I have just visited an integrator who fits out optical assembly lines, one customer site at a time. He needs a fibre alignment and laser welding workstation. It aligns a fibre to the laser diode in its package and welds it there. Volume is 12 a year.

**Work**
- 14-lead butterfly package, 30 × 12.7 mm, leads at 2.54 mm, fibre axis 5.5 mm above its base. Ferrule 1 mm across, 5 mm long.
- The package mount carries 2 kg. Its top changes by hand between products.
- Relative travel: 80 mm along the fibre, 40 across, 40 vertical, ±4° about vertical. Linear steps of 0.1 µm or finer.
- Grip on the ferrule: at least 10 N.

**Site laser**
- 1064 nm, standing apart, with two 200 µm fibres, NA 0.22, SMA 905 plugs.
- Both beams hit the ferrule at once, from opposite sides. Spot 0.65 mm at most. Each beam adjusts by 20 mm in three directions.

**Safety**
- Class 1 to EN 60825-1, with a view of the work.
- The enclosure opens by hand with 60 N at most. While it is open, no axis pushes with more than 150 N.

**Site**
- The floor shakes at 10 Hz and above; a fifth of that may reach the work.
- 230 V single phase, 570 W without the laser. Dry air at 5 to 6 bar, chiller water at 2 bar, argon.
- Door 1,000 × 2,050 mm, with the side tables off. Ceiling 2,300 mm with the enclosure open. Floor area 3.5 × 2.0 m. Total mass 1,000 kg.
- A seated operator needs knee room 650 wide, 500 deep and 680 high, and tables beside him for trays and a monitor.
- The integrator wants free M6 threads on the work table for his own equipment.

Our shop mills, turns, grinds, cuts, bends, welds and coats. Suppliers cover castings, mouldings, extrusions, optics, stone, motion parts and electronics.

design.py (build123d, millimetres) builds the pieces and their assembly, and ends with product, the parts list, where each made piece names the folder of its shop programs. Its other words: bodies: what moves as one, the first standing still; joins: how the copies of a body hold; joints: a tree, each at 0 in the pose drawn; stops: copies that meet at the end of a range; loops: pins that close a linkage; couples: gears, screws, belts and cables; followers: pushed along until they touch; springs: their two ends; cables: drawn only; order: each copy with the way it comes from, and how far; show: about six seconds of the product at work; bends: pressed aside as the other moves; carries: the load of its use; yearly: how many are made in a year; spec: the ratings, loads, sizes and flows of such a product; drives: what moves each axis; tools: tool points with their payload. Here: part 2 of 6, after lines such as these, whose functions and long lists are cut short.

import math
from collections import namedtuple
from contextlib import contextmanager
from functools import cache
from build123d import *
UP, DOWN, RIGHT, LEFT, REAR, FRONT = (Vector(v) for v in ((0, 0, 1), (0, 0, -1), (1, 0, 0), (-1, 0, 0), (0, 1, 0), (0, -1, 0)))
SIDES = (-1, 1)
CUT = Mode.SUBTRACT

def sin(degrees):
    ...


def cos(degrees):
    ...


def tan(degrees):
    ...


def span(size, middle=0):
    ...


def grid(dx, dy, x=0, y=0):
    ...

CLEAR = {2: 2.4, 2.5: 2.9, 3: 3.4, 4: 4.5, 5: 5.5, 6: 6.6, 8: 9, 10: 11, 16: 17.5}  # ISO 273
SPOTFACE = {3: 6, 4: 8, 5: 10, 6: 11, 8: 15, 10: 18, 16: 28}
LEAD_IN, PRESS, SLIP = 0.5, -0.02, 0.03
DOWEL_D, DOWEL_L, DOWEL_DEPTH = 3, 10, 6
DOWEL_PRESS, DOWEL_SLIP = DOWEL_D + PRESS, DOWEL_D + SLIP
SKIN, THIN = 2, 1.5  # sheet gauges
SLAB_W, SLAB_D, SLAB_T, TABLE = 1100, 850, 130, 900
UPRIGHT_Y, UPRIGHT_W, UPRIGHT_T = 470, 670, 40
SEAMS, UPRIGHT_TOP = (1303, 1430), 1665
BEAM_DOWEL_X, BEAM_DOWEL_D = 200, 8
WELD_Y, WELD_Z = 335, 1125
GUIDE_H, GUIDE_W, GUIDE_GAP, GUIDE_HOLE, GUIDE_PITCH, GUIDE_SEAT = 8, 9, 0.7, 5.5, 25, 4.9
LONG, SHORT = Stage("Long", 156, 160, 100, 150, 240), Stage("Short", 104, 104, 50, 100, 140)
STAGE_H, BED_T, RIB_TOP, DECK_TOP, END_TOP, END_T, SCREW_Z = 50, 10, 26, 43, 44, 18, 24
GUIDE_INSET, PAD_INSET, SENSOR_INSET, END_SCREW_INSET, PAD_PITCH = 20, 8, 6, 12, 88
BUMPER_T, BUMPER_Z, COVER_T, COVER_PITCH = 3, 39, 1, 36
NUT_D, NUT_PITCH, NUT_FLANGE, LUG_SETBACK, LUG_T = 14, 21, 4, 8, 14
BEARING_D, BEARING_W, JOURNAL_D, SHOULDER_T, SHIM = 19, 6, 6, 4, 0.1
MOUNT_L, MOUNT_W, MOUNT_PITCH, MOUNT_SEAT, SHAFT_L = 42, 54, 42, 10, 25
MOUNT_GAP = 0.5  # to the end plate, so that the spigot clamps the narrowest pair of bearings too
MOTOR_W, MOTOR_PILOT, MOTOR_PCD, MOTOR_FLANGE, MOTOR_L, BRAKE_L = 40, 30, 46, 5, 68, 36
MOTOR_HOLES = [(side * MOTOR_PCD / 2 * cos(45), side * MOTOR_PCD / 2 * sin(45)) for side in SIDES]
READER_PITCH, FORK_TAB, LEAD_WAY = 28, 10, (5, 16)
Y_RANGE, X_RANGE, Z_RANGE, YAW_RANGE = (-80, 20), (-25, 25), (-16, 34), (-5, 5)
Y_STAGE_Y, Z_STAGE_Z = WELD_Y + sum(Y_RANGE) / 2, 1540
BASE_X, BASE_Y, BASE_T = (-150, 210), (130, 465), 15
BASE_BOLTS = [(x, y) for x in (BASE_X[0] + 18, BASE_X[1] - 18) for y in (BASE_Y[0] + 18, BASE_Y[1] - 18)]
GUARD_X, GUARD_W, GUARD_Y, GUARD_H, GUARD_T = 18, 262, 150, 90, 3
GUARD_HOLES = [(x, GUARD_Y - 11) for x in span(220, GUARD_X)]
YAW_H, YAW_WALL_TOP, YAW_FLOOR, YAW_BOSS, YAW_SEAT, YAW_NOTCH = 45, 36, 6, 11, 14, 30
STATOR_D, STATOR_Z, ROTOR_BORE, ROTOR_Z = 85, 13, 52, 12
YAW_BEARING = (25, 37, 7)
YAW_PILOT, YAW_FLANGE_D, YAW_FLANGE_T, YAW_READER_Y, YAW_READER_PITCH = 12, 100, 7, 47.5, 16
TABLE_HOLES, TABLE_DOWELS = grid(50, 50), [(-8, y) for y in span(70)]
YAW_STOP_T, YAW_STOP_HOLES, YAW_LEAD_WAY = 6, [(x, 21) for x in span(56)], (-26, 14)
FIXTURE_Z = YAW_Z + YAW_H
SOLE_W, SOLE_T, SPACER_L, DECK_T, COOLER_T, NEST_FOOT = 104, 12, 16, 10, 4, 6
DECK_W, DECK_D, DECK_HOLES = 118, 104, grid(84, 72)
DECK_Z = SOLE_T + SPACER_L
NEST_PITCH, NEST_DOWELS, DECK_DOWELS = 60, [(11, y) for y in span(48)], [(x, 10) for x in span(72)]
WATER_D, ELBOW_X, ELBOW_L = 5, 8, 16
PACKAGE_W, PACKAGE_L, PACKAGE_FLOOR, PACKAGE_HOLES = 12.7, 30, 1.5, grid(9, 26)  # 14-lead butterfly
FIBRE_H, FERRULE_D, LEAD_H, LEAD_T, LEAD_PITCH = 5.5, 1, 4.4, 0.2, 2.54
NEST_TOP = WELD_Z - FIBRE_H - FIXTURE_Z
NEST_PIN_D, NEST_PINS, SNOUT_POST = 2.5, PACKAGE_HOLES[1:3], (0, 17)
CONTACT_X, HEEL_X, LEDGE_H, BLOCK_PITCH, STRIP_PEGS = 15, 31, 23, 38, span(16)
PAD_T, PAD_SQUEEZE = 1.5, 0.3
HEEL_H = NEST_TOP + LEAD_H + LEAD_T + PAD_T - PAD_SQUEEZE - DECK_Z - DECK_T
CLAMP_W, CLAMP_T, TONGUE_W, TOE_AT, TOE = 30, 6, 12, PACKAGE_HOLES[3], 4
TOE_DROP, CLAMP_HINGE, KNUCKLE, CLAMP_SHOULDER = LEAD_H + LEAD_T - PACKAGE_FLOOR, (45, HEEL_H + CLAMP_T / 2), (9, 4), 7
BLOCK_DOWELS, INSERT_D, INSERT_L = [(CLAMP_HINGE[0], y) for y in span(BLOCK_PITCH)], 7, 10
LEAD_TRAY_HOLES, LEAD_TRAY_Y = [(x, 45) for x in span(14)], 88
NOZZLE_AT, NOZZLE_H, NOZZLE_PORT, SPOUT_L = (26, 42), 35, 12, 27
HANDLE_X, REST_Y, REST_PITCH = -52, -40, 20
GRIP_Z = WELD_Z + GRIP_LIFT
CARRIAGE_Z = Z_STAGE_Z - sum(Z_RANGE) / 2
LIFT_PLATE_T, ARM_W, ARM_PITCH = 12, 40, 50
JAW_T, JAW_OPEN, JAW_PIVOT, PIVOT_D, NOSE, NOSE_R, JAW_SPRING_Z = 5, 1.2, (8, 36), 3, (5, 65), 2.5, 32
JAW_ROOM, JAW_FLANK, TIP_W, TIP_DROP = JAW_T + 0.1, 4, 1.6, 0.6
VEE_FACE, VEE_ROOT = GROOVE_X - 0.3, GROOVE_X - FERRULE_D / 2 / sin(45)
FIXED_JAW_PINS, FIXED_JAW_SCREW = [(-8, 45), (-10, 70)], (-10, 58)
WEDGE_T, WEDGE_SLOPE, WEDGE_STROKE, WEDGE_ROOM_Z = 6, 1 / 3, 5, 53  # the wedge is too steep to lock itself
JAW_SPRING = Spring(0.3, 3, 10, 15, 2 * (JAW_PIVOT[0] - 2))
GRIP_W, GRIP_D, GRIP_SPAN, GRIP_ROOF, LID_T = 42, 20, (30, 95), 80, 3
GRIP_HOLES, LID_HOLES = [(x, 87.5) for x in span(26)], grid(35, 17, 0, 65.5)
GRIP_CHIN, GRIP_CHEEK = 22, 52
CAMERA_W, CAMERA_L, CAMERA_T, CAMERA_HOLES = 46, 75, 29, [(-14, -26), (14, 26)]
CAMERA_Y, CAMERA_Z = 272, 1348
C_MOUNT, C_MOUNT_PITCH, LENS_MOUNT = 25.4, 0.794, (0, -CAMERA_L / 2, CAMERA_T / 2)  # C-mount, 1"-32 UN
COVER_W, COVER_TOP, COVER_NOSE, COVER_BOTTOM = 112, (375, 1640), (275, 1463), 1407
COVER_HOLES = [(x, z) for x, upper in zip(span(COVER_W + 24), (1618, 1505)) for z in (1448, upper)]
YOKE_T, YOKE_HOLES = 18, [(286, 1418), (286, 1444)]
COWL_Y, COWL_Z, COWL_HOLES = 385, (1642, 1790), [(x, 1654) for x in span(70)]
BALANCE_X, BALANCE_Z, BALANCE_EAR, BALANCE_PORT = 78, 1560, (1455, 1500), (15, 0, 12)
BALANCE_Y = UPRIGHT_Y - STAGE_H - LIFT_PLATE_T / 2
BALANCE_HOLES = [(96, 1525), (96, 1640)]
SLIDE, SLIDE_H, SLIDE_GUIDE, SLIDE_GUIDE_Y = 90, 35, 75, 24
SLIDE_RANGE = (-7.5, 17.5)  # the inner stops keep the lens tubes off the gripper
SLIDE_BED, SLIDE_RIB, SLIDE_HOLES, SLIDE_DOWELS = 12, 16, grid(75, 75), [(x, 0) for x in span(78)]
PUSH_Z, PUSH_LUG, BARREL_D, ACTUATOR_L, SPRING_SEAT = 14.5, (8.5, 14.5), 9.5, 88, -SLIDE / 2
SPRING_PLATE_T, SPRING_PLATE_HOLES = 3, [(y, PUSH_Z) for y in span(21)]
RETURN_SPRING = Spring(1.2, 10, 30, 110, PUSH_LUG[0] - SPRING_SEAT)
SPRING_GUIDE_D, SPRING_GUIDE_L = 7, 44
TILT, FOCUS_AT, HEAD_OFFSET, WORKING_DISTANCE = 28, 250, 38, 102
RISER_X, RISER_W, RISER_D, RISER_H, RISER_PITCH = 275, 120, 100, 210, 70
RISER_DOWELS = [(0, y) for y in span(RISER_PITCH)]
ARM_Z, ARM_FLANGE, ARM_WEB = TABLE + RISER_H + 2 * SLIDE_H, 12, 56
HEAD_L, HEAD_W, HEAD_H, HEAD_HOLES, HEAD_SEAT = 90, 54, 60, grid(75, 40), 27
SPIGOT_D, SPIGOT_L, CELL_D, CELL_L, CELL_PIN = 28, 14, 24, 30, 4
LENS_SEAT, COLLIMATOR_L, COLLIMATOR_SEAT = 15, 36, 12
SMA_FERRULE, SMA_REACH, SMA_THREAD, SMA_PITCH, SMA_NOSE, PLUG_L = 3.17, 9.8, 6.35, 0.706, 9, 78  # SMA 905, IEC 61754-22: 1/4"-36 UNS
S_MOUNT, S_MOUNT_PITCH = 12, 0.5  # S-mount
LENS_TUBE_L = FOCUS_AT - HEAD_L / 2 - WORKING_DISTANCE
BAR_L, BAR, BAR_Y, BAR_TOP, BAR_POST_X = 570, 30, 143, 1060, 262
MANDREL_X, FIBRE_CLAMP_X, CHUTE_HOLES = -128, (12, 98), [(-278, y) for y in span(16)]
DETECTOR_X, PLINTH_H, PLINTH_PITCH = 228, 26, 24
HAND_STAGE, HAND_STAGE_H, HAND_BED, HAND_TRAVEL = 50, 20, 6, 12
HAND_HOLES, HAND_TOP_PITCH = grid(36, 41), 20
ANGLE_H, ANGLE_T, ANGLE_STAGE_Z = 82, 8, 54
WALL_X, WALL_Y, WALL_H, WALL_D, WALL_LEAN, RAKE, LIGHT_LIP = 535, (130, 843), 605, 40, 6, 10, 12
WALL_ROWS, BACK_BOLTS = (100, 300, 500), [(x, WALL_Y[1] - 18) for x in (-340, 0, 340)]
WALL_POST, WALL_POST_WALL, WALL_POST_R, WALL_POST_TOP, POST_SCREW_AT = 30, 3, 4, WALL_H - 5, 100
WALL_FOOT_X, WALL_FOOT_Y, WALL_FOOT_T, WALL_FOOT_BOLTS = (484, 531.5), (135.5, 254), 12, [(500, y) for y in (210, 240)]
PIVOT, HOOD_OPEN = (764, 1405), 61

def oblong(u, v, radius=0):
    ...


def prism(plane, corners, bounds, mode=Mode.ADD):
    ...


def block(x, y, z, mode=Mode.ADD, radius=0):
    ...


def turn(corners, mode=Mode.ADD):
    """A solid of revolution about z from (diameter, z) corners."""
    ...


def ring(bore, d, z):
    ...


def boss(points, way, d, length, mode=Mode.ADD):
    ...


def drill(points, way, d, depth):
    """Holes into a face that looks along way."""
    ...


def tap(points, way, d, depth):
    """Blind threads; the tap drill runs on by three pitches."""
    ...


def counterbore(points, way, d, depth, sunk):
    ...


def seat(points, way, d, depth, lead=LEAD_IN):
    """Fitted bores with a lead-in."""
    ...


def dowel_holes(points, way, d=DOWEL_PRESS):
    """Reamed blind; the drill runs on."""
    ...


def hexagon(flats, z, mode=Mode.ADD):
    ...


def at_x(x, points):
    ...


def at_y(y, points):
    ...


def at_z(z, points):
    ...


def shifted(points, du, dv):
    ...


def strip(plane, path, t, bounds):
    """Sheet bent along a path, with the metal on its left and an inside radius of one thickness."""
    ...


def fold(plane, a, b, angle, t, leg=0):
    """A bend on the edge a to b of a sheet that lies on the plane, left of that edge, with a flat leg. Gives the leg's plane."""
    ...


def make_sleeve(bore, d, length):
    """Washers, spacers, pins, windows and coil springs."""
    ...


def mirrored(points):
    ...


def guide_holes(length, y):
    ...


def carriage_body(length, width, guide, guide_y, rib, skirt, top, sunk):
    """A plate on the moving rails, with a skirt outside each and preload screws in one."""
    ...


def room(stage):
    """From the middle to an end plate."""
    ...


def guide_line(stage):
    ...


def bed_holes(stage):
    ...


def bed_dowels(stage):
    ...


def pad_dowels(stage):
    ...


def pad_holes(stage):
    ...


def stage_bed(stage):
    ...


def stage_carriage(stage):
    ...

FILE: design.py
@cache
def end_plate(stage):
    """Its inner face is x = 0."""
    with BuildPart() as plate:
        block((0, END_T), span(stage.width), (BED_T, END_TOP))
        drill([(END_T, 0, SCREW_Z)], RIGHT, BEARING_D - 3, END_T)
        seat([(END_T, 0, SCREW_Z)], RIGHT, BEARING_D + PRESS, END_T - SHOULDER_T)
        drill([(END_T, y, SCREW_Z) for y in span(MOUNT_PITCH)], RIGHT, 4, END_T)
        drill([(END_T, y, LEAD_WAY[1]) for y in span(stage.width - 2 * LEAD_WAY[0])], RIGHT, 5, END_T)
        counterbore([(END_T / 2, y, END_TOP) for y in span(stage.width - 2 * END_SCREW_INSET)], UP, 4, END_TOP - BED_T, 12)
        tap([(END_T / 2, y, END_TOP) for y in span(COVER_PITCH)], UP, 3, 6)
    return plate.part


@cache
def stage_cover(stage):
    with BuildPart() as cover:
        block(span(2 * (room(stage) + END_T)), span(2 * guide_line(stage) - 8), (0, COVER_T), radius=2)
        drill(at_z(COVER_T, grid(2 * room(stage) + END_T, COVER_PITCH)), UP, CLEAR[3], COVER_T)
    return cover.part


def make_long_stage_bed():
    return stage_bed(LONG)


def make_short_stage_bed():
    return stage_bed(SHORT)


def make_long_stage_carriage():
    return stage_carriage(LONG)


def make_short_stage_carriage():
    return stage_carriage(SHORT)


def make_long_end_plate():
    return end_plate(LONG)


def make_short_end_plate():
    return end_plate(SHORT)


def make_long_stage_cover():
    return stage_cover(LONG)


def make_short_stage_cover():
    return stage_cover(SHORT)


@cache
def make_motor_mount():
    """z runs along the screw. The spigot clamps the outer rings; the hole on top is for the coupling's key."""
    spigot = END_T + MOUNT_GAP - SHOULDER_T - 2 * BEARING_W - SHIM
    with BuildPart() as mount:
        block(span(MOUNT_W), span(MOTOR_W), (0, MOUNT_L), radius=3)
        turn([(0, -spigot), (BEARING_D - 1.05, -spigot), (BEARING_D - 0.05, LEAD_IN - spigot), (BEARING_D - 0.05, 0), (0, 0)])
        drill([(0, 0, MOUNT_L)], UP, BEARING_D - 4, MOUNT_L + spigot)
        seat([(0, 0, MOUNT_L)], UP, MOTOR_PILOT, MOUNT_L - 4)
        counterbore([(x, 0, MOUNT_L) for x in span(MOUNT_PITCH)], UP, 4, MOUNT_L, MOUNT_L - MOUNT_SEAT)
        tap(at_z(MOUNT_L, MOTOR_HOLES), UP, 4, 9)
        drill([(0, MOTOR_W / 2, 16)], REAR, 18, MOTOR_W / 2)
    return mount.part


@cache
def make_ball_screw(stage):
    end = room(stage) + SHOULDER_T
    with BuildPart() as screw:
        turn([(0, -end - BEARING_W - 1), (JOURNAL_D - 1, -end - BEARING_W - 1), (JOURNAL_D, -end - BEARING_W), (JOURNAL_D, -end), (8, -end),
              (8, end - 4), (9.5, end - 4), (9.5, end), (JOURNAL_D, end), (JOURNAL_D, end + 18), (5, end + 18), (5, end + 29), (0, end + 29)])
    return screw.part


@cache
def make_ball_nut():
    with BuildPart() as nut:
        block(span(28), span(18), (0, NUT_FLANGE), radius=6)
        ring(0, NUT_D - 0.04, (-LUG_T + 1, 0))
        drill([(0, 0, NUT_FLANGE)], UP, 8.1, LUG_T + NUT_FLANGE)
        drill([(x, 0, NUT_FLANGE) for x in span(NUT_PITCH)], UP, CLEAR[3], NUT_FLANGE)
    return nut.part


@cache
def make_coupling():
    with BuildPart() as coupling:
        turn([(5, 0), (16, 0), (16, 7), (13, 7), (13, 13), (16, 13), (16, 20), (8, 20), (8, 10), (5, 10)])
        drill([(0, 8, z) for z in span(13, 10)], REAR, 3, 8)
    return coupling.part


@cache
def make_servo_case(length):
    """40 flange. The encoder, and the brake if there is one, sit at the far end."""
    with BuildPart() as case:
        block(span(MOTOR_W), span(MOTOR_W), (0, length), radius=3)
        ring(0, MOTOR_PILOT - 0.04, (-2.5, 0))
        for x, y in MOTOR_HOLES:
            block(span(10, x), span(10, y), (MOTOR_FLANGE, length), CUT)
        drill(at_z(MOTOR_FLANGE, MOTOR_HOLES), UP, CLEAR[4], MOTOR_FLANGE)
        drill([(0, 0, -2.5)], DOWN, 8.1, 32.5)
        block((MOTOR_W / 2, MOTOR_W / 2 + 8), span(16), (length - 26, length - 6))  # keyed socket
    return case.part


@cache
def make_scale(stage):
    with BuildPart() as scale:
        block(span(stage.travel + 20), span(8), (-1.5, 0))
    return scale.part


@cache
def make_read_head():
    with BuildPart() as head:
        block(span(READER_PITCH + 8), span(12), (0, 4))
        block(span(READER_PITCH - 8), span(12), (4, RIB_TOP - BED_T - 2.3))
        drill([(x, 0, 4) for x in span(READER_PITCH)], UP, CLEAR[3], 4)
    return head.part


@cache
def make_fork_sensor():
    with BuildPart() as fork:
        block(span(8), (-5, FORK_TAB + 4), (0, 4))
        block(span(8), span(10), (4, 13))
        block(span(8), span(5), (6, 13), CUT)
        drill([(0, FORK_TAB, 4)], UP, CLEAR[3], 4)
    return fork.part


@cache
def make_bumper():
    with BuildPart() as bumper:
        turn([(0, -BUMPER_T), (6.7, -BUMPER_T), (8, 0), (0, 0)])
    return bumper.part


def make_base_plate():
    with BuildPart() as plate:
        block(BASE_X, BASE_Y, (0, BASE_T), radius=5)
        counterbore(at_z(BASE_T, BASE_BOLTS), UP, 8, BASE_T, 9)
        drill([(v, Y_STAGE_Y + u, BASE_T) for u, v in bed_holes(LONG)], UP, 5, BASE_T)
        dowel_holes([(v, Y_STAGE_Y + u, BASE_T) for u, v in bed_dowels(LONG)], UP)
        drill(at_z(BASE_T, GUARD_HOLES), UP, 4, BASE_T)
    return plate.part


def make_guard():
    with BuildPart() as guard:
        strip(Plane.YZ, [(-19, 0), (GUARD_T, 0), (GUARD_T, GUARD_H - GUARD_T), (40, GUARD_H - GUARD_T)], GUARD_T, span(GUARD_W))
        prism(Plane.XZ, oblong((12 - GUARD_W / 2, 55), (30, GUARD_H - 16), 4), (-GUARD_T, 0), CUT)
        drill(at_z(GUARD_T, shifted(GUARD_HOLES, -GUARD_X, -GUARD_Y)), UP, CLEAR[4], GUARD_T)
    return guard.part


# ======== Yaw stage

def make_yaw_housing():
    with BuildPart() as housing:
        block(span(SHORT.width), span(SHORT.width), (0, YAW_WALL_TOP), radius=4)
        drill([(0, 0, YAW_WALL_TOP)], UP, STATOR_D - 4, YAW_WALL_TOP - YAW_FLOOR)
        seat([(0, 0, YAW_WALL_TOP)], UP, STATOR_D, YAW_WALL_TOP - STATOR_Z)
        ring(0, 28, (YAW_FLOOR, YAW_BOSS))
        seat([(0, 0, YAW_BOSS)], UP, YAW_PILOT, 3)
        drill([(0, 0, YAW_BOSS)], UP, 6, YAW_BOSS)
        block(YAW_LEAD_WAY, (20, SHORT.width / 2), (YAW_NOTCH, YAW_WALL_TOP), CUT)  # read head and motor lead
        tap([(x, YAW_READER_Y, YAW_NOTCH) for x in span(YAW_READER_PITCH)], UP, 2, 5)
        counterbore(at_z(YAW_WALL_TOP, pad_holes(SHORT)), UP, 5, YAW_WALL_TOP, YAW_WALL_TOP - YAW_FLOOR)
        dowel_holes(at_z(0, pad_dowels(SHORT)), DOWN, DOWEL_SLIP)
        tap(at_y(SHORT.width / 2, YAW_STOP_HOLES), REAR, 4, 9)
    return housing.part


def make_yaw_stop():
    """The corners of the fixture's sole meet it 3 degrees past the range, so that no hand winds up the leads."""
    with BuildPart() as plate:
        prism(Plane.XZ, oblong(span(SHORT.width - 8), (4, YAW_H + 7), 3), (-YAW_STOP_T, 0))
        prism(Plane.XZ, oblong(YAW_LEAD_WAY, (YAW_NOTCH - 2, YAW_NOTCH + 9), 3), (-YAW_STOP_T, 0), CUT)
        drill(at_y(0, YAW_STOP_HOLES), FRONT, CLEAR[4], YAW_STOP_T)
    return plate.part


def make_yaw_spindle():
    bore, _, width = YAW_BEARING
    shoulder = YAW_SEAT - YAW_BOSS
    top, pilot = shoulder + 2 * width - 0.3, YAW_PILOT - 0.04
    with BuildPart() as spindle:
        turn([(CLEAR[6], -2.5), (pilot - 1, -2.5), (pilot, -2), (pilot, 0), (28.5, 0), (28.5, shoulder), (bore, shoulder), (bore, top - LEAD_IN),
              (bore - 1, top), (CLEAR[6], top)])
    return spindle.part


def make_yaw_cap():
    with BuildPart() as cap:
        turn([(CLEAR[6], 0), (28.5, 0), (28.5, 2.5), (27.5, 3), (CLEAR[6], 3)])
    return cap.part


def make_yaw_table():
    _, d, width = YAW_BEARING
    hub, under, shoulder = ROTOR_BORE - 0.05, YAW_H - YAW_FLANGE_T, YAW_SEAT + 2 * width + SHIM
    with BuildPart() as table:
        turn([(d + 1, ROTOR_Z), (hub - 1, ROTOR_Z), (hub, ROTOR_Z + LEAD_IN), (hub, ROTOR_Z + 15), (58, ROTOR_Z + 15), (58, under),
              (YAW_FLANGE_D, under), (YAW_FLANGE_D, YAW_H - LEAD_IN), (YAW_FLANGE_D - 1, YAW_H), (d - 3, YAW_H), (d - 3, shoulder),
              (d + PRESS, shoulder), (d + PRESS, ROTOR_Z + LEAD_IN)])
        drill(at_z(YAW_H, TABLE_HOLES), UP, 4, YAW_FLANGE_T)
        seat(at_z(YAW_H, TABLE_DOWELS), UP, DOWEL_PRESS, YAW_FLANGE_T)
    return table.part


def make_yaw_stator():
    with BuildPart() as stator:
        ring(63, STATOR_D - 0.05, (0, 13))
        ring(65, STATOR_D - 6, (-6, 19))
    return stator.part


def make_yaw_read_head():
    with BuildPart() as head:
        block(span(YAW_READER_PITCH + 6), span(8), (0, 2))
        block(span(10), span(8), (2, 6.2))
        drill([(x, 0, 2) for x in span(YAW_READER_PITCH)], UP, CLEAR[2], 2)
    return head.part


# ======== Package fixture

def make_fixture_sole():
    """The cooler's heat sink: 0.5 l/min of water from the laser's chiller crosses under it, which gives about 0.3 K/W."""
    with BuildPart() as sole:
        block(span(SOLE_W), span(92), (0, SOLE_T), radius=8)
        counterbore(at_z(SOLE_T, TABLE_HOLES), UP, 4, SOLE_T, 6)
        drill(at_z(SOLE_T, DECK_HOLES), UP, 4, SOLE_T)
        drill([(0, y, SOLE_T) for y in span(NEST_PITCH)], UP, 3, SOLE_T)
        dowel_holes(at_z(SOLE_T, NEST_DOWELS + DECK_DOWELS), UP)
        dowel_holes(at_z(0, TABLE_DOWELS), DOWN, DOWEL_SLIP)
        drill([(SOLE_W / 2, 0, SOLE_T / 2)], RIGHT, WATER_D, SOLE_W)
        for side in SIDES:
            drill([(side * SOLE_W / 2, 0, SOLE_T / 2)], RIGHT * side, 6, 8)
    return sole.part


@cache
def make_water_elbow():
    """Its hose leaves along x."""
    with BuildPart() as elbow:
        turn([(0, -6), (6, -6), (6, 0), (9, 0), (9, ELBOW_X + 5), (0, ELBOW_X + 5)])
        hexagon(10, (0, 3))
        boss([(0, 0, ELBOW_X)], RIGHT, 8, ELBOW_L)
        drill([(0, 0, -6)], DOWN, 3.5, ELBOW_X + 8)
        drill([(ELBOW_L, 0, ELBOW_X)], RIGHT, 3, ELBOW_L)
    return elbow.part


@cache
def make_deck_spacer():
    with BuildPart() as spacer:
        ring(CLEAR[4], 12, (0, SPACER_L))
    return spacer.part


def make_fixture_deck():
    with BuildPart() as deck:
        block(span(DECK_W), span(DECK_D), (0, DECK_T), radius=2)
        block(span(26), span(52), (0, DECK_T), CUT, 4.5)
        drill(at_z(DECK_T, DECK_HOLES), UP, CLEAR[4], DECK_T)
        drill(at_z(DECK_T, grid(2 * HEEL_X, BLOCK_PITCH) + [(x, REST_Y) for x in span(REST_PITCH)] + LEAD_TRAY_HOLES), UP, 3, DECK_T)
        dowel_holes(at_z(DECK_T, mirrored(BLOCK_DOWELS)), UP)
        seat(at_z(0, DECK_DOWELS), DOWN, DOWEL_SLIP, DECK_T)
        drill(at_z(DECK_T, mirrored([NOZZLE_AT])), UP, 5, DECK_T)
        tap([(HANDLE_X, -DECK_D / 2, DECK_T / 2)], FRONT, 4, 10)
    return deck.part


def make_lead_tray():
    """Its clips take the pull of the service loops off contacts, cooler and nozzles."""
    half = [(16, DECK_D / 2 - 14, 2), (16, DECK_D / 2 + 2, 2), (50, DECK_D / 2 + 16, 3), (50, LEAD_TRAY_Y + 11, 3)]
    with BuildPart() as tray:
        prism(Plane.XY, half + [(-x, *rest) for x, *rest in half[::-1]], (0, SKIN))
        drill(at_z(SKIN, LEAD_TRAY_HOLES), UP, CLEAR[3], SKIN)
    return tray.part


def make_nest():
    """The package drops over two pins; a post behind it is in the way of the snout if it is turned round."""
    height = NEST_TOP - SOLE_T - COOLER_T
    with BuildPart() as nest:
        block(span(30), span(NEST_PITCH + 9), (0, NEST_FOOT), radius=2)
        block(span(15), (-PACKAGE_L / 2 - 1, SNOUT_POST[1] + 3.5), (NEST_FOOT, height), radius=1)
        drill([(0, y, NEST_FOOT) for y in span(NEST_PITCH)], UP, CLEAR[3], NEST_FOOT)
        seat(at_z(0, NEST_DOWELS), DOWN, DOWEL_SLIP, NEST_FOOT)
        drill(at_z(height, NEST_PINS), UP, NEST_PIN_D - 0.2, DOWEL_DEPTH + 1)
        seat(at_z(height, NEST_PINS), UP, NEST_PIN_D + PRESS, DOWEL_DEPTH)
        dowel_holes(at_z(height, [SNOUT_POST]), UP)
    return nest.part


def make_cooler():
    with BuildPart() as cooler:
        block(span(30), span(30), (0, COOLER_T))
    return cooler.part


@cache
def make_contact_block():
    """The clamp shuts on its heel, and lies open with its shoulders on the two knuckles."""
    (x, z), (behind, above) = CLAMP_HINGE, KNUCKLE
    with BuildPart() as carrier:
        block((CONTACT_X - 5, x + behind), span(BLOCK_PITCH + 12), (0, LEDGE_H))
        block((HEEL_X - 7, HEEL_X + 5.5), span(BLOCK_PITCH + 12), (LEDGE_H, HEEL_H))
        for side in SIDES:
            block((x - 3.5, x + behind), (side * (TONGUE_W / 2 + 0.05), side * CLAMP_W / 2), (LEDGE_H, z + above))
        drill([(x, CLAMP_W / 2, z)], REAR, DOWEL_PRESS, CLAMP_W)
        counterbore([(HEEL_X, y, HEEL_H) for y in span(BLOCK_PITCH)], UP, 3, HEEL_H, HEEL_H - 9)
        drill([(HEEL_X, 0, HEEL_H)], UP, CLEAR[4], HEEL_H)
        drill([(HEEL_X, 0, HEEL_H)], UP, INSERT_D + 0.1, INSERT_L)
        drill([(CONTACT_X, y, LEDGE_H) for y in STRIP_PEGS], UP, 2, 4)
        dowel_holes(at_z(0, BLOCK_DOWELS), DOWN, DOWEL_SLIP)
    return carrier.part


def lead_rows():
    return [k * LEAD_PITCH for k in range(-3, 4)]


@cache
def make_contact_strip():
    with BuildPart() as contacts:
        block(span(5), span(20), (0, 2))
        boss([(0, y, 0) for y in STRIP_PEGS], DOWN, 1.95, 3)
        boss([(0, y, 2) for y in lead_rows()], UP, 1.2, NEST_TOP + LEAD_H - DECK_Z - DECK_T - LEDGE_H - 2)
    return contacts.part


@cache
def make_lead_clamp():
    """A hinged leaf. One pad lays the leads on their contacts; the other, under the toe, holds the package's flange down."""
    (x, _), half, tongue = CLAMP_HINGE, CLAMP_W / 2, TONGUE_W / 2
    (tip, _), (inner, _) = toe = [span(TOE, middle) for middle in TOE_AT]
    shoulder, relief = x - CLAMP_SHOULDER, x - CLAMP_SHOULDER - 2.5
    hinge = [(x + 3, tongue), (relief, tongue, 2.3), (relief, tongue + 5, 2.3), (shoulder, tongue + 5), (shoulder, half)]
    with BuildPart() as clamp:
        prism(Plane.XY, [(CONTACT_X - 3, -half, 2), *[(u, -v, *rest) for u, v, *rest in hinge[::-1]], *hinge, (tip, half), (tip, inner),
                         (CONTACT_X - 3, inner, 2.3)], (0, CLAMP_T))
        block(*toe, (-TOE_DROP, 0))
        block((HEEL_X - 10, HEEL_X + 8), span(5), (0, CLAMP_T), CUT, 2.2)
        drill([(x, tongue, CLAMP_T / 2)], REAR, DOWEL_SLIP, TONGUE_W)
    return clamp.part


@cache
def make_quarter_turn_screw():
    """Its flat head passes the clamp's slot, and tightens across it."""
    with BuildPart() as screw:
        ring(0, 4, (-CLAMP_T - INSERT_L, 0))
        prism(Plane.YZ, [(-6, 0), (6, 0), (6, 9, 3), (-6, 9, 3)], span(4))
    return screw.part


@cache
def make_toe_pad():
    with BuildPart() as pad:
        block(span(TOE), span(TOE), (-PAD_T, 0))
    return pad.part


@cache
def make_clamp_pad():
    with BuildPart() as pad:
        block(span(5), span(20), (-PAD_T, 0))
    return pad.part


def make_fibre_rest():
    height = WELD_Z - FIXTURE_Z - DECK_Z - DECK_T
    with BuildPart() as rest:
        block(span(REST_PITCH + 9), span(12), (0, 9))
        block(span(12), span(12), (9, height + 1.5))
        block(span(2.5), span(12), (height - 0.5, height + 1.5), CUT)
        drill([(x, 0, 9) for x in span(REST_PITCH)], UP, CLEAR[3], 9)
    return rest.part


@cache
def make_gas_nozzle():
    """A swivel post whose spout, along -y, lays argon over the weld."""
    with BuildPart() as nozzle:
        turn([(0, -7), (5, -7), (5, 0), (7, 0), (7, NOZZLE_H + 2.5), (0, NOZZLE_H + 2.5)])
        hexagon(8, (0, 4))
        boss([(0, 0, NOZZLE_H)], FRONT, 3, SPOUT_L)
        drill([(0, -SPOUT_L, NOZZLE_H)], FRONT, 2, SPOUT_L)
        drill([(0, 0, NOZZLE_H + 1.5)], UP, 3, NOZZLE_H + 4 - NOZZLE_PORT)
        drill([(0, 3.5, NOZZLE_PORT)], REAR, 2, 3.5)
    return nozzle.part


def make_fixture_handle():
    with BuildPart() as handle:
        turn([(0, 0), (10, 0), (10, 20), (17, 40), (17, 84), (14, 86), (0, 86)])
        tap([(0, 0, 0)], DOWN, 4, 13)
    return handle.part


def make_package():
    """The work: a butterfly package with its diode and clip."""
    with BuildPart() as package:
        block(span(PACKAGE_W), span(PACKAGE_L), (0, PACKAGE_FLOOR))
        block(span(PACKAGE_W), span(20.8), (PACKAGE_FLOOR, 7.5))
        for y in lead_rows():
            block(span(38), span(0.5, y), (LEAD_H, LEAD_H + LEAD_T))
        boss([(0, -10, FIBRE_H)], FRONT, 3, 12)
        block(span(PACKAGE_W - 2), span(18.8), (PACKAGE_FLOOR, 7.5), CUT)
        block(span(6), (-3, 8), (PACKAGE_FLOOR, FIBRE_H - 1))
        block(span(3), (1.2, 3.2), (FIBRE_H - 1, FIBRE_H))
        block(span(2), (4.5, 6.5), (FIBRE_H - 1, FIBRE_H + 0.2))
        boss([(0, -1.5, FIBRE_H)], REAR, FERRULE_D, 5)
        boss([(0, 0, FIBRE_H)], FRONT, 0.25, 10)
        boss([(0, -22, FIBRE_H)], FRONT, 0.9, 24)
        drill(at_z(PACKAGE_FLOOR, PACKAGE_HOLES), UP, NEST_PIN_D + 0.1, PACKAGE_FLOOR)
    return package.part


# ======== Gripper axis

def make_lift_plate():
    """Its back is y = 0. The ear reaches out to the counterbalance."""
    half, (low, high), ear = SHORT.width / 2, (z - CARRIAGE_Z for z in BALANCE_EAR), BALANCE_X + 20
    with BuildPart() as plate:
        prism(Plane.XZ, [(-half, low, 3), (ear, low, 3), (ear, high, 3), (half, high, 7), (half, half, 3), (-half, half, 3)], (0, LIFT_PLATE_T))
        counterbore(at_y(-LIFT_PLATE_T, pad_holes(SHORT)), FRONT, 5, LIFT_PLATE_T, 6)
        counterbore([(0, 0, z) for z in span(ARM_PITCH)], REAR, 6, LIFT_PLATE_T, 7)
        dowel_holes([(v, 0, u) for u, v in pad_dowels(SHORT)], REAR, DOWEL_SLIP)
        tap([(BALANCE_X, -LIFT_PLATE_T / 2, high)], UP, 5, 12)
    return plate.part


ARM_BACK = UPRIGHT_Y - STAGE_H - LIFT_PLATE_T


def make_gripper_arm():
    """Its origin is the ferrule. The nose carries the middle camera."""
    back, top, nose, camera = ARM_BACK - WELD_Y, CARRIAGE_Z - GRIP_Z, CAMERA_Y - WELD_Y, CAMERA_Z - GRIP_Z
    with BuildPart() as arm:
        prism(Plane.YZ, [(back, top + 40), (back - 28, top + 40, 5), (nose + 28, camera + 85, 10), (nose + 28, camera + 50, 9), (nose, camera + 50, 3),
                         (nose, camera - 36, 3), (GRIP_D / 2, camera - 36, 12), (GRIP_D / 2, GRIP_ROOF - 8), (36, GRIP_ROOF - 8, 5),
                         (48, camera + 40, 30), (back, top - 70)], span(ARM_W))
        prism(Plane.YZ, [(nose + 45, camera - 14, 9), (26, camera - 14, 9), (30, camera + 50, 9), (44, top - 45, 9), (nose + 45, camera + 75, 9)],
              span(ARM_W), CUT)
        tap([(0, back, z) for z in span(ARM_PITCH, top)], REAR, 6, 13)
        tap(at_y(nose, shifted(CAMERA_HOLES, 0, camera)), FRONT, 3, 7)
        tap(at_y(GRIP_D / 2, GRIP_HOLES), FRONT, 4, 10)
    return arm.part


def gripper_outline(top):
    """It tapers so that both weld beams pass."""
    half = [(GRIP_CHIN / 2, GRIP_SPAN[0]), (GRIP_W / 2, GRIP_CHEEK), (GRIP_W / 2, top)]
    return half + [(-x, z) for x, z in half[::-1]]


def make_gripper_body():
    low, top = GRIP_SPAN
    with BuildPart() as body:
        prism(Plane.XZ, gripper_outline(top), span(GRIP_D))
        block(span(GRIP_W), span(JAW_ROOM), (low, GRIP_CHEEK), CUT)
        block(span(GRIP_W), (-GRIP_D / 2, -JAW_ROOM / 2), (low, GRIP_ROOF), CUT)
        prism(Plane.XZ, oblong(span(28), (low - 5, GRIP_ROOF), 2.5), span(JAW_ROOM), CUT)
        prism(Plane.XZ, oblong(span(14), (WEDGE_ROOM_Z, GRIP_ROOF), 2.5), (-6, 0), CUT)  # room to screw the wedge on
        drill(at_y(GRIP_D / 2, [JAW_PIVOT, *FIXED_JAW_PINS]), REAR, PIVOT_D + PRESS, GRIP_D / 2)
        drill(at_y(GRIP_D / 2, [FIXED_JAW_SCREW]), REAR, 3, GRIP_D / 2)
        drill(at_y(GRIP_D / 2, LID_HOLES), REAR, 2.5, GRIP_D)
        counterbore(at_y(-GRIP_D / 2, GRIP_HOLES), FRONT, 4, GRIP_D, 8)
        drill([(0, 0, top)], UP, 8, top - GRIP_ROOF + 3)
    return body.part


def make_gripper_lid():
    with BuildPart() as lid:
        prism(Plane.XZ, gripper_outline(GRIP_ROOF - 0.5), (0, LID_T))
        prism(Plane.XZ, oblong((FIXED_JAW_SCREW[0] - 3.5, 6), (WEDGE_ROOM_Z, GRIP_ROOF - 3), 2.5), (0, LID_T), CUT)
        drill(at_y(0, LID_HOLES), REAR, CLEAR[2.5], LID_T)
    return lid.part


def thin_tip(x):
    for side in SIDES:
        block((0, x), (side * TIP_W / 2, side * JAW_T / 2), (-1, 14), CUT)


def make_jaw():
    """A lever: the wedge lifts its round nose, and its flat tip presses the ferrule into the fixed jaw's groove."""
    (x, z), (nose_x, nose_z) = JAW_PIVOT, NOSE
    with BuildPart() as jaw:
        prism(Plane.XZ, [(JAW_OPEN, -TIP_DROP), (JAW_OPEN + 1, -TIP_DROP), (JAW_OPEN + 3, 10), (x + 4, z - 3, 6), (x + 4, z + 14, 6),
                         (nose_x + NOSE_R, nose_z), (nose_x, nose_z), (JAW_FLANK, nose_z - 8), (JAW_FLANK, z - 8), (JAW_OPEN, 10)], span(JAW_T))
        prism(Plane.XZ, [(nose_x, nose_z), (nose_x - NOSE_R * cos(10), nose_z - NOSE_R * sin(10)), (JAW_FLANK, nose_z - 9)], span(JAW_T))
        boss([(nose_x, -JAW_T / 2, nose_z)], REAR, 2 * NOSE_R, JAW_T)
        thin_tip(x)
        drill([(x, JAW_T / 2, z)], REAR, PIVOT_D + SLIP, JAW_T)
        drill([(JAW_FLANK, 0, JAW_SPRING_Z)], LEFT, 3.2, 2)
    return jaw.part


def make_fixed_jaw(grooved=True):
    """Pinned and screwed to the body. Its V groove alone places and squares the ferrule, so no play of lever or wedge reaches the fibre."""
    lip = VEE_FACE - VEE_ROOT
    with BuildPart() as jaw:
        prism(Plane.XZ, [(VEE_FACE, -TIP_DROP), (VEE_FACE, 10), (-JAW_FLANK, 28, 10), (-JAW_FLANK, 76), (-13.5, 76, 2), (-13.5, 50, 6), (-11, 33, 6),
                         (VEE_FACE - 3, 10, 10), (VEE_FACE - 1.3, -TIP_DROP)], span(JAW_T))
        thin_tip(-JAW_PIVOT[0])
        drill(at_y(JAW_T / 2, FIXED_JAW_PINS), REAR, PIVOT_D + SLIP, JAW_T)
        drill(at_y(JAW_T / 2, [FIXED_JAW_SCREW]), REAR, CLEAR[3], JAW_T)
        drill([(-JAW_FLANK, 0, JAW_SPRING_Z)], RIGHT, 3.2, 2)
        if grooved:
            prism(Plane.XZ, [(VEE_ROOT, 0), (VEE_FACE, -lip), (VEE_FACE, lip)], span(JAW_T), CUT)
    return jaw.part


def make_jaw_spring():
    return make_sleeve(JAW_SPRING.d - 2 * JAW_SPRING.wire, JAW_SPRING.d, JAW_SPRING.fitted)


def make_wedge():
    """Its origin is level with the nose. Its back slides on the fixed jaw, so the rod takes no side load; both faces have a film of vacuum grease."""
    waist = NOSE[0] - NOSE_R * math.hypot(1, WEDGE_SLOPE)
    with BuildPart() as wedge:
        prism(Plane.XZ, [(-JAW_FLANK, -2), (waist - 2 * WEDGE_SLOPE, -2), (waist + 7 * WEDGE_SLOPE, 7), (waist + 7 * WEDGE_SLOPE, 11),
                         (-JAW_FLANK, 11)], span(WEDGE_T))
        tap([(0, 0, 11)], UP, 3, 6)
    return wedge.part


def air_cylinder(nose_d, nose_l, d, length, rod_d, bore, chamber):
    """A body that stands on its threaded nose, with the room that its piston runs in."""
    with BuildPart() as cylinder:
        turn([(rod_d + 0.1, -nose_l), (nose_d, -nose_l), (nose_d, 0), (d, 0), (d, length), (4, length), (4, length + 6), (0, length + 6),
              (0, chamber[1]), (bore, chamber[1]), (bore, chamber[0]), (rod_d + 0.1, chamber[0])])
    return cylinder.part


def piston_rod(d, end, bore, piston):
    with BuildPart() as rod:
        turn([(0, end), (d, end), (d, piston[0]), (bore - 0.1, piston[0]), (bore - 0.1, piston[1]), (0, piston[1])])
    return rod.part


def make_jaw_cylinder():
    return air_cylinder(8, 10, 12, 18, 3, 6, (12 - WEDGE_STROKE, 15))


def make_jaw_piston():
    return piston_rod(3, NOSE[1] + 6 - GRIP_SPAN[1], 6, (12, 15))


def make_balance_cylinder():
    """Air comes in under the piston; the top is its vent."""
    body = air_cylinder(12, 12, 21, 140, 5, 16, (40 + Z_RANGE[0] - 2, 50 + Z_RANGE[1] + 2))
    with BuildPart() as cylinder:
        add(body)
        boss([BALANCE_PORT], LEFT, 8, 7)
    return cylinder.part


def make_balance_rod():
    return piston_rod(5, BALANCE_EAR[1] - 10 - BALANCE_Z, 16, (40, 50))


def make_balance_bracket():
    """Its origin lies on the upright, level with the cylinder's seat."""
    reach, (x, _) = BALANCE_Y - UPRIGHT_Y, BALANCE_HOLES[0]
    holes = shifted(BALANCE_HOLES, 0, -BALANCE_Z)
    height = (holes[0][1] - 15, holes[1][1] + 20)
    with BuildPart() as bracket:
        block((BALANCE_X - 14, x + 15), (-30, 0), height)
        block((BALANCE_X - 14, x + 15), (reach - 14, -30), (-14, 0))
        block((BALANCE_X - 14, x - 15), (-8, 0), height, CUT)  # clears the cover's foot
        counterbore(at_y(-30, holes), FRONT, 6, 30, 7)
        drill([(BALANCE_X, reach, 0)], UP, 12, 14)
    return bracket.part


@cache
def make_camera():
    """Its back is z = 0."""
    with BuildPart() as camera:
        block(span(CAMERA_W), span(CAMERA_L), (0, CAMERA_T), radius=3)
        chamfer(camera.faces().sort_by(Axis.Z)[-1].edges(), 1)
        counterbore(at_z(CAMERA_T, CAMERA_HOLES), UP, 3, CAMERA_T, 4)
    return camera.part


def make_top_camera():
    with BuildPart() as camera:
        add(make_camera())
        drill([LENS_MOUNT], FRONT, C_MOUNT, 5)
    return camera.part


def make_zoom_lens():
    with BuildPart() as lens:
        turn([(0, -4), (C_MOUNT, -4), (C_MOUNT, 0), (28, 0), (28, 40), (24, 44), (24, 70), (20, 70), (20, 67), (0, 67)])
    return lens.part


def axis_cover(side):  # two halves with a seam down the front
    """Half of the sloping front, with one side and its foot. Its origin lies on the upright, level with the vertical stage."""
    top, nose = (Vector(0, y - UPRIGHT_Y, z - Z_STAGE_Z) for y, z in (COVER_TOP, COVER_NOSE))
    front, half, length = Plane(nose, x_dir=LEFT, z_dir=LEFT.cross(top - nose)), -side * (COVER_W / 2 - 2 * SKIN), (top - nose).length
    bottom, foot = COVER_BOTTOM - Z_STAGE_Z, SEAMS[1] + 10 - Z_STAGE_Z
    upper, lower = top + front.z_dir * 2 * SKIN, nose + front.z_dir * 2 * SKIN
    profile = [(upper.Y, upper.Z), (-2 * SKIN, upper.Z), (-2 * SKIN, foot), (-5 * SKIN, foot), (-5 * SKIN, bottom), (lower.Y, bottom), (lower.Y, lower.Z)]
    with BuildPart() as cover:
        prism(front, oblong(sorted((0, half)), (0, length)), (0, SKIN))
        wall = fold(front, *[(half, 0), (half, length)][::-side], 90, SKIN)
        corners = [tuple(wall.to_local_coords(Vector(0, y, z)))[:2] for y, z in profile]
        prism(wall, corners, (0, SKIN))
        fold(wall, *corners[1:3][::side], -90, SKIN, 18)
        if side > 0:  # way for the ear
            block((0, COVER_W), span(22, BALANCE_Y - UPRIGHT_Y), (bottom, BALANCE_EAR[1] + Z_RANGE[1] + 8 - Z_STAGE_Z), CUT)
        drill(at_y(0, shifted(COVER_HOLES, 0, -Z_STAGE_Z)), REAR, 5, SKIN)
        drill(at_x(side * COVER_W / 2, shifted(YOKE_HOLES, -UPRIGHT_Y, -Z_STAGE_Z)), RIGHT * side, CLEAR[4], SKIN)
    return cover.part


def make_left_axis_cover():
    return axis_cover(-1)


def make_right_axis_cover():
    return axis_cover(1)

def make_yoke():
    half, height = COVER_W / 2 - SKIN, COVER_NOSE[1] - 2 - COVER_BOTTOM
    with BuildPart() as yoke:
        prism(Plane.XZ, [(-half, 0, 4), (-28, 0), (-28, 32, 7), (28, 32, 7), (28, 0), (half, 0, 4), (half, height), (-half, height)], (-YOKE_T, 0))
        for side in SIDES:
            tap(at_x(side * half, shifted(YOKE_HOLES, -COVER_NOSE[0], -COVER_BOTTOM)), RIGHT * side, 4, 10)
    return yoke.part


def make_motor_cowl():
    half, depth = COVER_W / 2, UPRIGHT_Y - COWL_Y - 1
    with BuildPart() as cowl:
        strip(Plane.XY, [(-half, depth), (-half, 0), (half, 0), (half, depth)], SKIN, (0, COWL_Z[1] - COWL_Z[0]))
        drill(at_y(0, shifted(COWL_HOLES, 0, -COWL_Z[0])), FRONT, CLEAR[5], SKIN)
    return cowl.part


@cache
def make_cowl_spacer():
    with BuildPart() as spacer:
        ring(6, 12, (0, UPRIGHT_Y - COWL_Y - SKIN))
    return spacer.part


# ======== Head slides: x runs along the travel, toward the actuator

@cache
def make_slide_bed():
    """The carriage's lug runs in the long pocket, between actuator and spring, and stops on its ends."""
    top, pocket = SLIDE_RIB + GUIDE_H, (PUSH_LUG[0] + SLIDE_RANGE[0], PUSH_LUG[1] + SLIDE_RANGE[1])
    depth = (PUSH_Z - 5.5, top)
    with BuildPart() as bed:
        block(span(SLIDE), span(SLIDE), (0, SLIDE_BED), radius=2)
        block(span(SLIDE), span(2 * SLIDE_GUIDE_Y - 2), (SLIDE_BED, SLIDE_RIB))
        block(span(SLIDE), span(2 * (SLIDE_GUIDE_Y - GUIDE_W)), (SLIDE_RIB, top))
        block(pocket, span(24), depth, CUT, 3.5)
        block((SPRING_SEAT, pocket[0]), span(11), depth, CUT)
        tap(at_x(SPRING_SEAT, SPRING_PLATE_HOLES), LEFT, 3, 9)
        seat([(SLIDE / 2, 0, PUSH_Z)], RIGHT, BARREL_D, SLIDE / 2 - pocket[1])
        drill([(SLIDE / 2 - 6, 0, top)], UP, 4, top - PUSH_Z)
        tap(at_z(SLIDE_RIB, guide_holes(SLIDE_GUIDE, SLIDE_GUIDE_Y - GUIDE_HOLE)), UP, 3, 7)
        counterbore(at_z(SLIDE_BED, SLIDE_HOLES), UP, 4, SLIDE_BED, 5)
        dowel_holes(at_z(0, SLIDE_DOWELS), DOWN, DOWEL_SLIP)
    return bed.part


@cache
def make_slide_carriage():
    under = SLIDE_RIB + GUIDE_H + 1
    with BuildPart() as carriage:
        carriage_body(SLIDE, SLIDE, SLIDE_GUIDE, SLIDE_GUIDE_Y, SLIDE_RIB, SLIDE_BED + 1, SLIDE_H, 5)
        block(PUSH_LUG, span(16), (PUSH_Z - 4.5, under))
        block((SPRING_SEAT + 14, PUSH_LUG[0] - 9), span(8), (PUSH_Z + 5.5, under))  # roof of the spring's channel
        drill([(PUSH_LUG[1], 0, PUSH_Z)], RIGHT, 6.1, 4)
        tap(at_z(SLIDE_H, SLIDE_HOLES), UP, 4, 11)
        dowel_holes([(v, u, SLIDE_H) for u, v in SLIDE_DOWELS], UP)
        drill(at_z(SLIDE_H, HEAD_HOLES), UP, 4, SLIDE_H - under)
    return carriage.part


@cache
def make_spring_plate():
    with BuildPart() as plate:
        prism(Plane.YZ, oblong(span(2 * (SLIDE_GUIDE_Y - GUIDE_W)), span(16, PUSH_Z), 2), (-SPRING_PLATE_T, 0))
        drill(at_x(0, [*SPRING_PLATE_HOLES, (0, PUSH_Z)]), RIGHT, CLEAR[3], SPRING_PLATE_T)
    return plate.part


@cache
def make_spring_guide():
    """It keeps the spring off its channel, and carries the 39 that stand out when the plate goes on with the actuator drawn back."""
    with BuildPart() as guide:
        ring(0, SPRING_GUIDE_D, (0, SPRING_GUIDE_L))
        chamfer(guide.edges().filter_by(GeomType.CIRCLE), LEAD_IN)
        tap([(0, 0, 0)], DOWN, 3, 9)
    return guide.part


@cache
def make_actuator():
    """DC motor, 64:1 gearhead, encoder, 0.5 lead screw and two limit switches in one case."""
    barrel = BARREL_D - 0.03
    with BuildPart() as case:
        turn([(5.1, -12), (barrel - 1, -12), (barrel, -11.5), (barrel, 0), (19, 0), (19, 40), (17, 40), (17, 42), (19, 42), (19, ACTUATOR_L - 6),
              (9, ACTUATOR_L - 6), (9, ACTUATOR_L), (0, ACTUATOR_L), (0, 32), (5.1, 32)])
    return case.part


@cache
def make_plunger():
    with BuildPart() as plunger:
        turn([(0, 0), (5, 0, 1.5), (5, 42), (0, 42)])
    return plunger.part


def make_return_spring():
    return make_sleeve(RETURN_SPRING.d - 2 * RETURN_SPRING.wire, RETURN_SPRING.d, RETURN_SPRING.fitted)


@cache
def make_riser():
    with BuildPart() as riser:
        block(span(RISER_W), span(RISER_D), (0, RISER_H))
        prism(Plane.XZ, oblong(span(RISER_W - 30), (45, RISER_H - 25), 12), (-RISER_D / 2, 5), CUT)
        tap([(x, 0, 0) for x in span(RISER_PITCH)], DOWN, 10, 25)
        seat(at_z(0, RISER_DOWELS), DOWN, BEAM_DOWEL_D + SLIP, 14)
        tap(at_z(RISER_H, SLIDE_HOLES), UP, 4, 11)
        seat(at_z(RISER_H, SLIDE_DOWELS), UP, DOWEL_PRESS, DOWEL_DEPTH)
    return riser.part


BEAM, ACROSS = Vector(sin(TILT), 0, cos(TILT)), Vector(cos(TILT), 0, -sin(TILT))
FOCUS_SEAT = Plane(Vector(-RISER_X, 0, WELD_Z - ARM_Z) + BEAM * FOCUS_AT + ACROSS * (HEAD_OFFSET + SLIDE_H), x_dir=BEAM, z_dir=-ACROSS)


@cache
def make_head_arm():
    """A leaning web between a foot and the seat of the focus slide."""
    def on_seat(along, behind):
        point = FOCUS_SEAT.from_local_coords((along, 0, -behind))
        return point.X, point.Z

    half = SLIDE / 2
    with BuildPart() as arm:
        block(span(SLIDE), span(SLIDE), (0, ARM_FLANGE))
        prism(FOCUS_SEAT, oblong(span(SLIDE), span(SLIDE)), (-ARM_FLANGE, 0))
        prism(Plane.XZ, [(-half, ARM_FLANGE), (half, ARM_FLANGE), (half, 30, 10), (*on_seat(half, 36), 10), on_seat(half, ARM_FLANGE),
                         on_seat(-half, ARM_FLANGE), (*on_seat(-half, 22), 12), (-half, 22, 12)], span(ARM_WEB))
        drill(at_z(ARM_FLANGE, SLIDE_HOLES), UP, CLEAR[4], ARM_FLANGE)
        drill([FOCUS_SEAT.from_local_coords(p) for p in SLIDE_HOLES], FOCUS_SEAT.z_dir, 4, ARM_FLANGE)
        seat([FOCUS_SEAT.from_local_coords(p) for p in SLIDE_DOWELS], FOCUS_SEAT.z_dir, DOWEL_PRESS, DOWEL_DEPTH)
        seat(at_z(0, SLIDE_DOWELS), DOWN, DOWEL_SLIP, DOWEL_DEPTH)
    return arm.part


# ======== Weld heads

HEAD_SET_SCREWS = (SPIGOT_L / 2 - HEAD_L / 2, HEAD_L / 2 - SPIGOT_L / 2)


@cache
def make_head_body():
    """x is the beam. The camera looks in at the dichroic mirror from the front; its cell stops on a shoulder, and a pin clocks it."""
    top = HEAD_H - HEAD_OFFSET
    with BuildPart() as body:
        block(span(HEAD_L), span(HEAD_W), (-HEAD_OFFSET, top))
        drill([(HEAD_L / 2, 0, 0)], RIGHT, CELL_D - 3, HEAD_L)
        drill([(HEAD_L / 2, 0, 0)], RIGHT, CELL_D, (HEAD_L + CELL_L) / 2)
        seat([(CELL_PIN - CELL_L / 2, 0, top)], UP, DOWEL_PRESS, top)
        for side in SIDES:
            seat([(side * HEAD_L / 2, 0, 0)], RIGHT * side, SPIGOT_D, SPIGOT_L + 1)
        drill([(0, -HEAD_W / 2, 0)], FRONT, 16, HEAD_W / 2)
        tap([(v, -HEAD_W / 2, -u) for u, v in CAMERA_HOLES], FRONT, 3, 7)
        drill([(x, 0, top) for x in (0, *HEAD_SET_SCREWS)], UP, 4, top)
        counterbore(at_z(top, HEAD_HOLES), UP, 4, HEAD_H, HEAD_H - HEAD_SEAT)
    return body.part


@cache
def make_dichroic_cell():
    """One slot takes the pin of the right head, the other that of the left."""
    with BuildPart() as cell:
        with Locations(Pos(0, 0, CELL_L / 2) * Rot(45, 0, 0)):
            Box(CELL_D, 34, 1.5)
        turn(oblong((0, 20), (0, CELL_L)), Mode.INTERSECT)
        ring(19, CELL_D - 0.04, (0, CELL_L))
        drill([(0, CELL_D / 2, CELL_L / 2)], REAR, 12, 4.6)
        block((8, CELL_D / 2), span(DOWEL_SLIP), (0, CELL_PIN + 2), CUT)
        block((-CELL_D / 2, -8), span(DOWEL_SLIP), (CELL_L - CELL_PIN - 2, CELL_L), CUT)
    return cell.part


@cache
def make_head_camera():
    """It looks out through the face that it is screwed on by."""
    with BuildPart() as camera:
        add(make_camera())
        drill([(0, 0, 0)], DOWN, S_MOUNT, 22)
    return camera.part


@cache
def make_camera_lens():
    """It images the light that the focus lens sends back parallel, and is focused by its thread; the field is 15 wide."""
    with BuildPart() as lens:
        turn([(0, -13), (11, -13), (11, -14), (15, -14), (15, -2), (S_MOUNT, -2), (S_MOUNT, 8), (0, 8)])
    return lens.part


def spigot():
    return [(SPIGOT_D - 1.04, -SPIGOT_L), (SPIGOT_D - 0.04, LEAD_IN - SPIGOT_L), (SPIGOT_D - 0.04, 0)]


@cache
def make_lens_tube():
    """Lens and cover glass go in at the nose, each behind an M27x0.75 ring of its own, so that the glass is changed alone."""
    end = LENS_TUBE_L
    with BuildPart() as tube:
        turn([(22, -SPIGOT_L), *spigot(), (38, 0), (38, end - 45), (31, end - 30), (31, end - LEAD_IN), (30, end), (27, end), (27, end - 10.5),
              (25.5, end - 10.5), (25.5, end - LENS_SEAT), (22, end - LENS_SEAT)])
    return tube.part


@cache
def make_collimator_tube():
    """The lens and an M24x0.75 ring go in at the spigot, the fibre's socket into the M12x1 at the top.

    A 200 um fibre of NA 0.22 ends 40 from the lens: the beam is 18 wide in bores of 19, and the spot 0.58."""
    end, lens = COLLIMATOR_L, COLLIMATOR_SEAT - SPIGOT_L
    with BuildPart() as tube:
        turn([(24, -SPIGOT_L), *spigot(), (34, 0), (34, 6), (24, 6), (24, end - 10), (18, end - 4), (18, end - LEAD_IN), (17, end), (12, end),
              (12, end - 14), (19, end - 14), (19, lens), (22.1, lens), (22.1, lens - 4), (24, lens - 4)])
    return tube.part


@cache
def make_fibre_socket():
    bore, tip = SMA_FERRULE + 0.01, SMA_NOSE - SMA_REACH
    with BuildPart() as socket:
        turn([(6, -8), (12, -8), (12, 0), (17, 0), (17, 2), (SMA_THREAD, 2), (SMA_THREAD, SMA_NOSE), (bore, SMA_NOSE), (bore, tip), (6, tip)])
    return socket.part


@cache
def make_fibre_plug():
    """Its ferrule centres the core; its collar, z = 0, stops on the socket's nose."""
    end = PLUG_L - SMA_NOSE
    with BuildPart() as plug:
        turn([(0, -SMA_REACH), (SMA_FERRULE, -SMA_REACH), (SMA_FERRULE, 0), (5.5, 0), (5.5, 3), (4, 3), (4, 8), (16, 8), (16, 38), (12, 38),
              (12, end - 18), (8, end), (0, end)])
    return plug.part


@cache
def make_union_nut():
    with BuildPart() as nut:
        hexagon(8, (-5, 5))
        drill([(0, 0, -5)], DOWN, SMA_THREAD, 8)
        drill([(0, 0, 5)], UP, 4.2, 2)
    return nut.part


# ======== Front bar and detector

def make_front_bar():
    """Its origin is the middle of its top."""
    with BuildPart() as bar:
        block(span(BAR_L), span(BAR), (-BAR, 0))
        counterbore(at_z(0, mirrored([(BAR_POST_X, 0)])), UP, 8, BAR, 9)
        tap([(x, 0, 0) for x in (MANDREL_X, *FIBRE_CLAMP_X, *span(PLINTH_PITCH, DETECTOR_X))], UP, 6, 14)
        tap(at_z(0, CHUTE_HOLES), UP, 4, 10)
        tap([(BAR_L / 2, 0, -BAR / 2)], RIGHT, 6, 10)
    return bar.part


@cache
def make_bar_post():
    height = BAR_TOP - BAR - TABLE
    with BuildPart() as post:
        turn([(0, 0), (32, 0), (32, 5), (20, 5), (20, height - LEAD_IN), (19, height), (0, height)])
        tap([(0, 0, 0)], DOWN, 8, 18)
        tap([(0, 0, height)], UP, 8, 18)
        drill([(0, 10, 35)], REAR, 5, 20)  # for a tommy bar
    return post.part


def make_fibre_chute():
    """A ramp from the bar's left end, on which the pigtail lies. Its heel bears on the bar's end."""
    reach, drop = 125, 48
    with BuildPart() as chute:
        prism(Plane.XZ, [(13, 0), (13, 5), (-4, 5, 6), (-reach, 3 - drop, 3), (-reach, -BAR - drop, 3), (0, -BAR), (0, -10),
                         (-4, -10, 3.5), (-4, 0, 3.5)], span(BAR))
        drill(at_z(5, shifted(CHUTE_HOLES, BAR_L / 2, 0)), UP, CLEAR[4], 5)
    return chute.part


@cache
def make_mandrel():
    """The pigtail is wound round it to strip the cladding modes."""
    with BuildPart() as mandrel:
        turn([(CLEAR[6], 0), (28, 0), (28, 4), (22, 4), (22, 59), (20, 60), (SPOTFACE[6], 60), (SPOTFACE[6], 27), (CLEAR[6], 27)])
    return mandrel.part


def make_plinth():
    with BuildPart() as plinth:
        block(span(HAND_STAGE), span(HAND_STAGE), (0, PLINTH_H), radius=2)
        counterbore([(x, 0, PLINTH_H) for x in span(PLINTH_PITCH)], UP, 6, PLINTH_H, PLINTH_H - 6)
        tap(at_z(PLINTH_H, HAND_HOLES), UP, 3, 8)
    return plinth.part


@cache
def make_hand_stage_bed():
    """A dovetail bed with its micrometer head toward +x."""
    end = HAND_STAGE / 2
    with BuildPart() as bed:
        block(span(HAND_STAGE), span(HAND_STAGE), (0, HAND_BED))
        prism(Plane.YZ, [(-6, HAND_BED), (6, HAND_BED), (9, HAND_BED + 5), (-9, HAND_BED + 5)], span(HAND_STAGE))
        for side in SIDES:
            block((side * (end - 2), side * end), span(20), (HAND_BED, HAND_STAGE_H - 2))
        boss([(end, 0, 10)], RIGHT, 10, 26)
        boss([(end + 26, 0, 10)], RIGHT, 15, 34)
        drill(at_z(HAND_BED, HAND_HOLES), UP, CLEAR[3], HAND_BED)
    return bed.part


@cache
def make_hand_stage_top():
    length = HAND_STAGE - 4 - HAND_TRAVEL
    with BuildPart() as top:
        block(span(length), span(32), (HAND_BED + 0.05, HAND_STAGE_H))
        prism(Plane.YZ, [(-6.05, HAND_BED), (6.05, HAND_BED), (9.1, HAND_BED + 5.05), (-9.1, HAND_BED + 5.05)], span(length), CUT)
        drill([(0, y, HAND_STAGE_H) for y in span(HAND_TOP_PITCH)], UP, 3, 7)
    return top.part


def make_detector_angle():
    """An angle with a pierced rib between the two hand stages."""
    half = HAND_STAGE / 2
    with BuildPart() as angle:
        block(span(HAND_STAGE), span(HAND_STAGE), (0, ANGLE_T - 2))
        block((-half, ANGLE_T - half), span(HAND_STAGE), (0, ANGLE_H))
        fillet(angle.edges().filter_by(Axis.Y).sort_by_distance((ANGLE_T - half, 0, ANGLE_T - 2))[0], 4.5)
        prism(Plane.XZ, [(-half, 0), (half, 0), (half, ANGLE_T - 2), (ANGLE_T - half, ANGLE_H), (-half, ANGLE_H)], span(8))
        drill([(-4, 4, 24)], REAR, 14, 8)
        drill([(0, y, ANGLE_T - 2) for y in span(HAND_TOP_PITCH)], UP, CLEAR[3], ANGLE_T - 2)
        drill([(-half, v, ANGLE_STAGE_Z + u) for u, v in HAND_HOLES], LEFT, 3, ANGLE_T)
    return angle.part


def make_detector():
    with BuildPart() as detector:
        block(span(16), span(HAND_TOP_PITCH + 9), (0, 6), radius=3)
        turn([(0, 6), (13, 6), (13, 12), (8, 12), (8, 17), (2.5, 17), (2.5, 10), (0, 10)])  # FC socket for a 2.5 ferrule
        drill([(0, y, 6) for y in span(HAND_TOP_PITCH)], UP, CLEAR[3], 6)
    return detector.part


# ======== Enclosure

BACK_HOLES = [(WALL_X - WALL_D / 2 - z * tan(WALL_LEAN), z) for z in WALL_ROWS]
STUB_WAY = (PIVOT[0], (PIVOT[1] - TABLE) / cos(WALL_LEAN))
WALL_FACE = Plane((0, 0, 0), x_dir=REAR, z_dir=(cos(WALL_LEAN), 0, -sin(WALL_LEAN)))


def wall_post_plane():
    """The middle of the post in the left wall's front corner; z runs up the corner and x inward."""
    corner = Plane((0, WALL_Y[0], 0), x_dir=WALL_FACE.z_dir, z_dir=(tan(WALL_LEAN), tan(RAKE), 1))
    foot = corner.from_local_coords((SKIN + WALL_POST / 2, SKIN + WALL_POST / 2))
    return Plane(foot + corner.z_dir * ((WALL_FOOT_T + WALL_POST_TOP) / 2 - foot.Z) / corner.z_dir.Z, x_dir=corner.x_dir, z_dir=corner.z_dir)


POST_PLANE = wall_post_plane()
POST_CUT = Vector(POST_PLANE.x_dir.Z, POST_PLANE.y_dir.Z, POST_PLANE.z_dir.Z)
WALL_POST_L = (WALL_POST_TOP - WALL_FOOT_T) / POST_CUT.Z
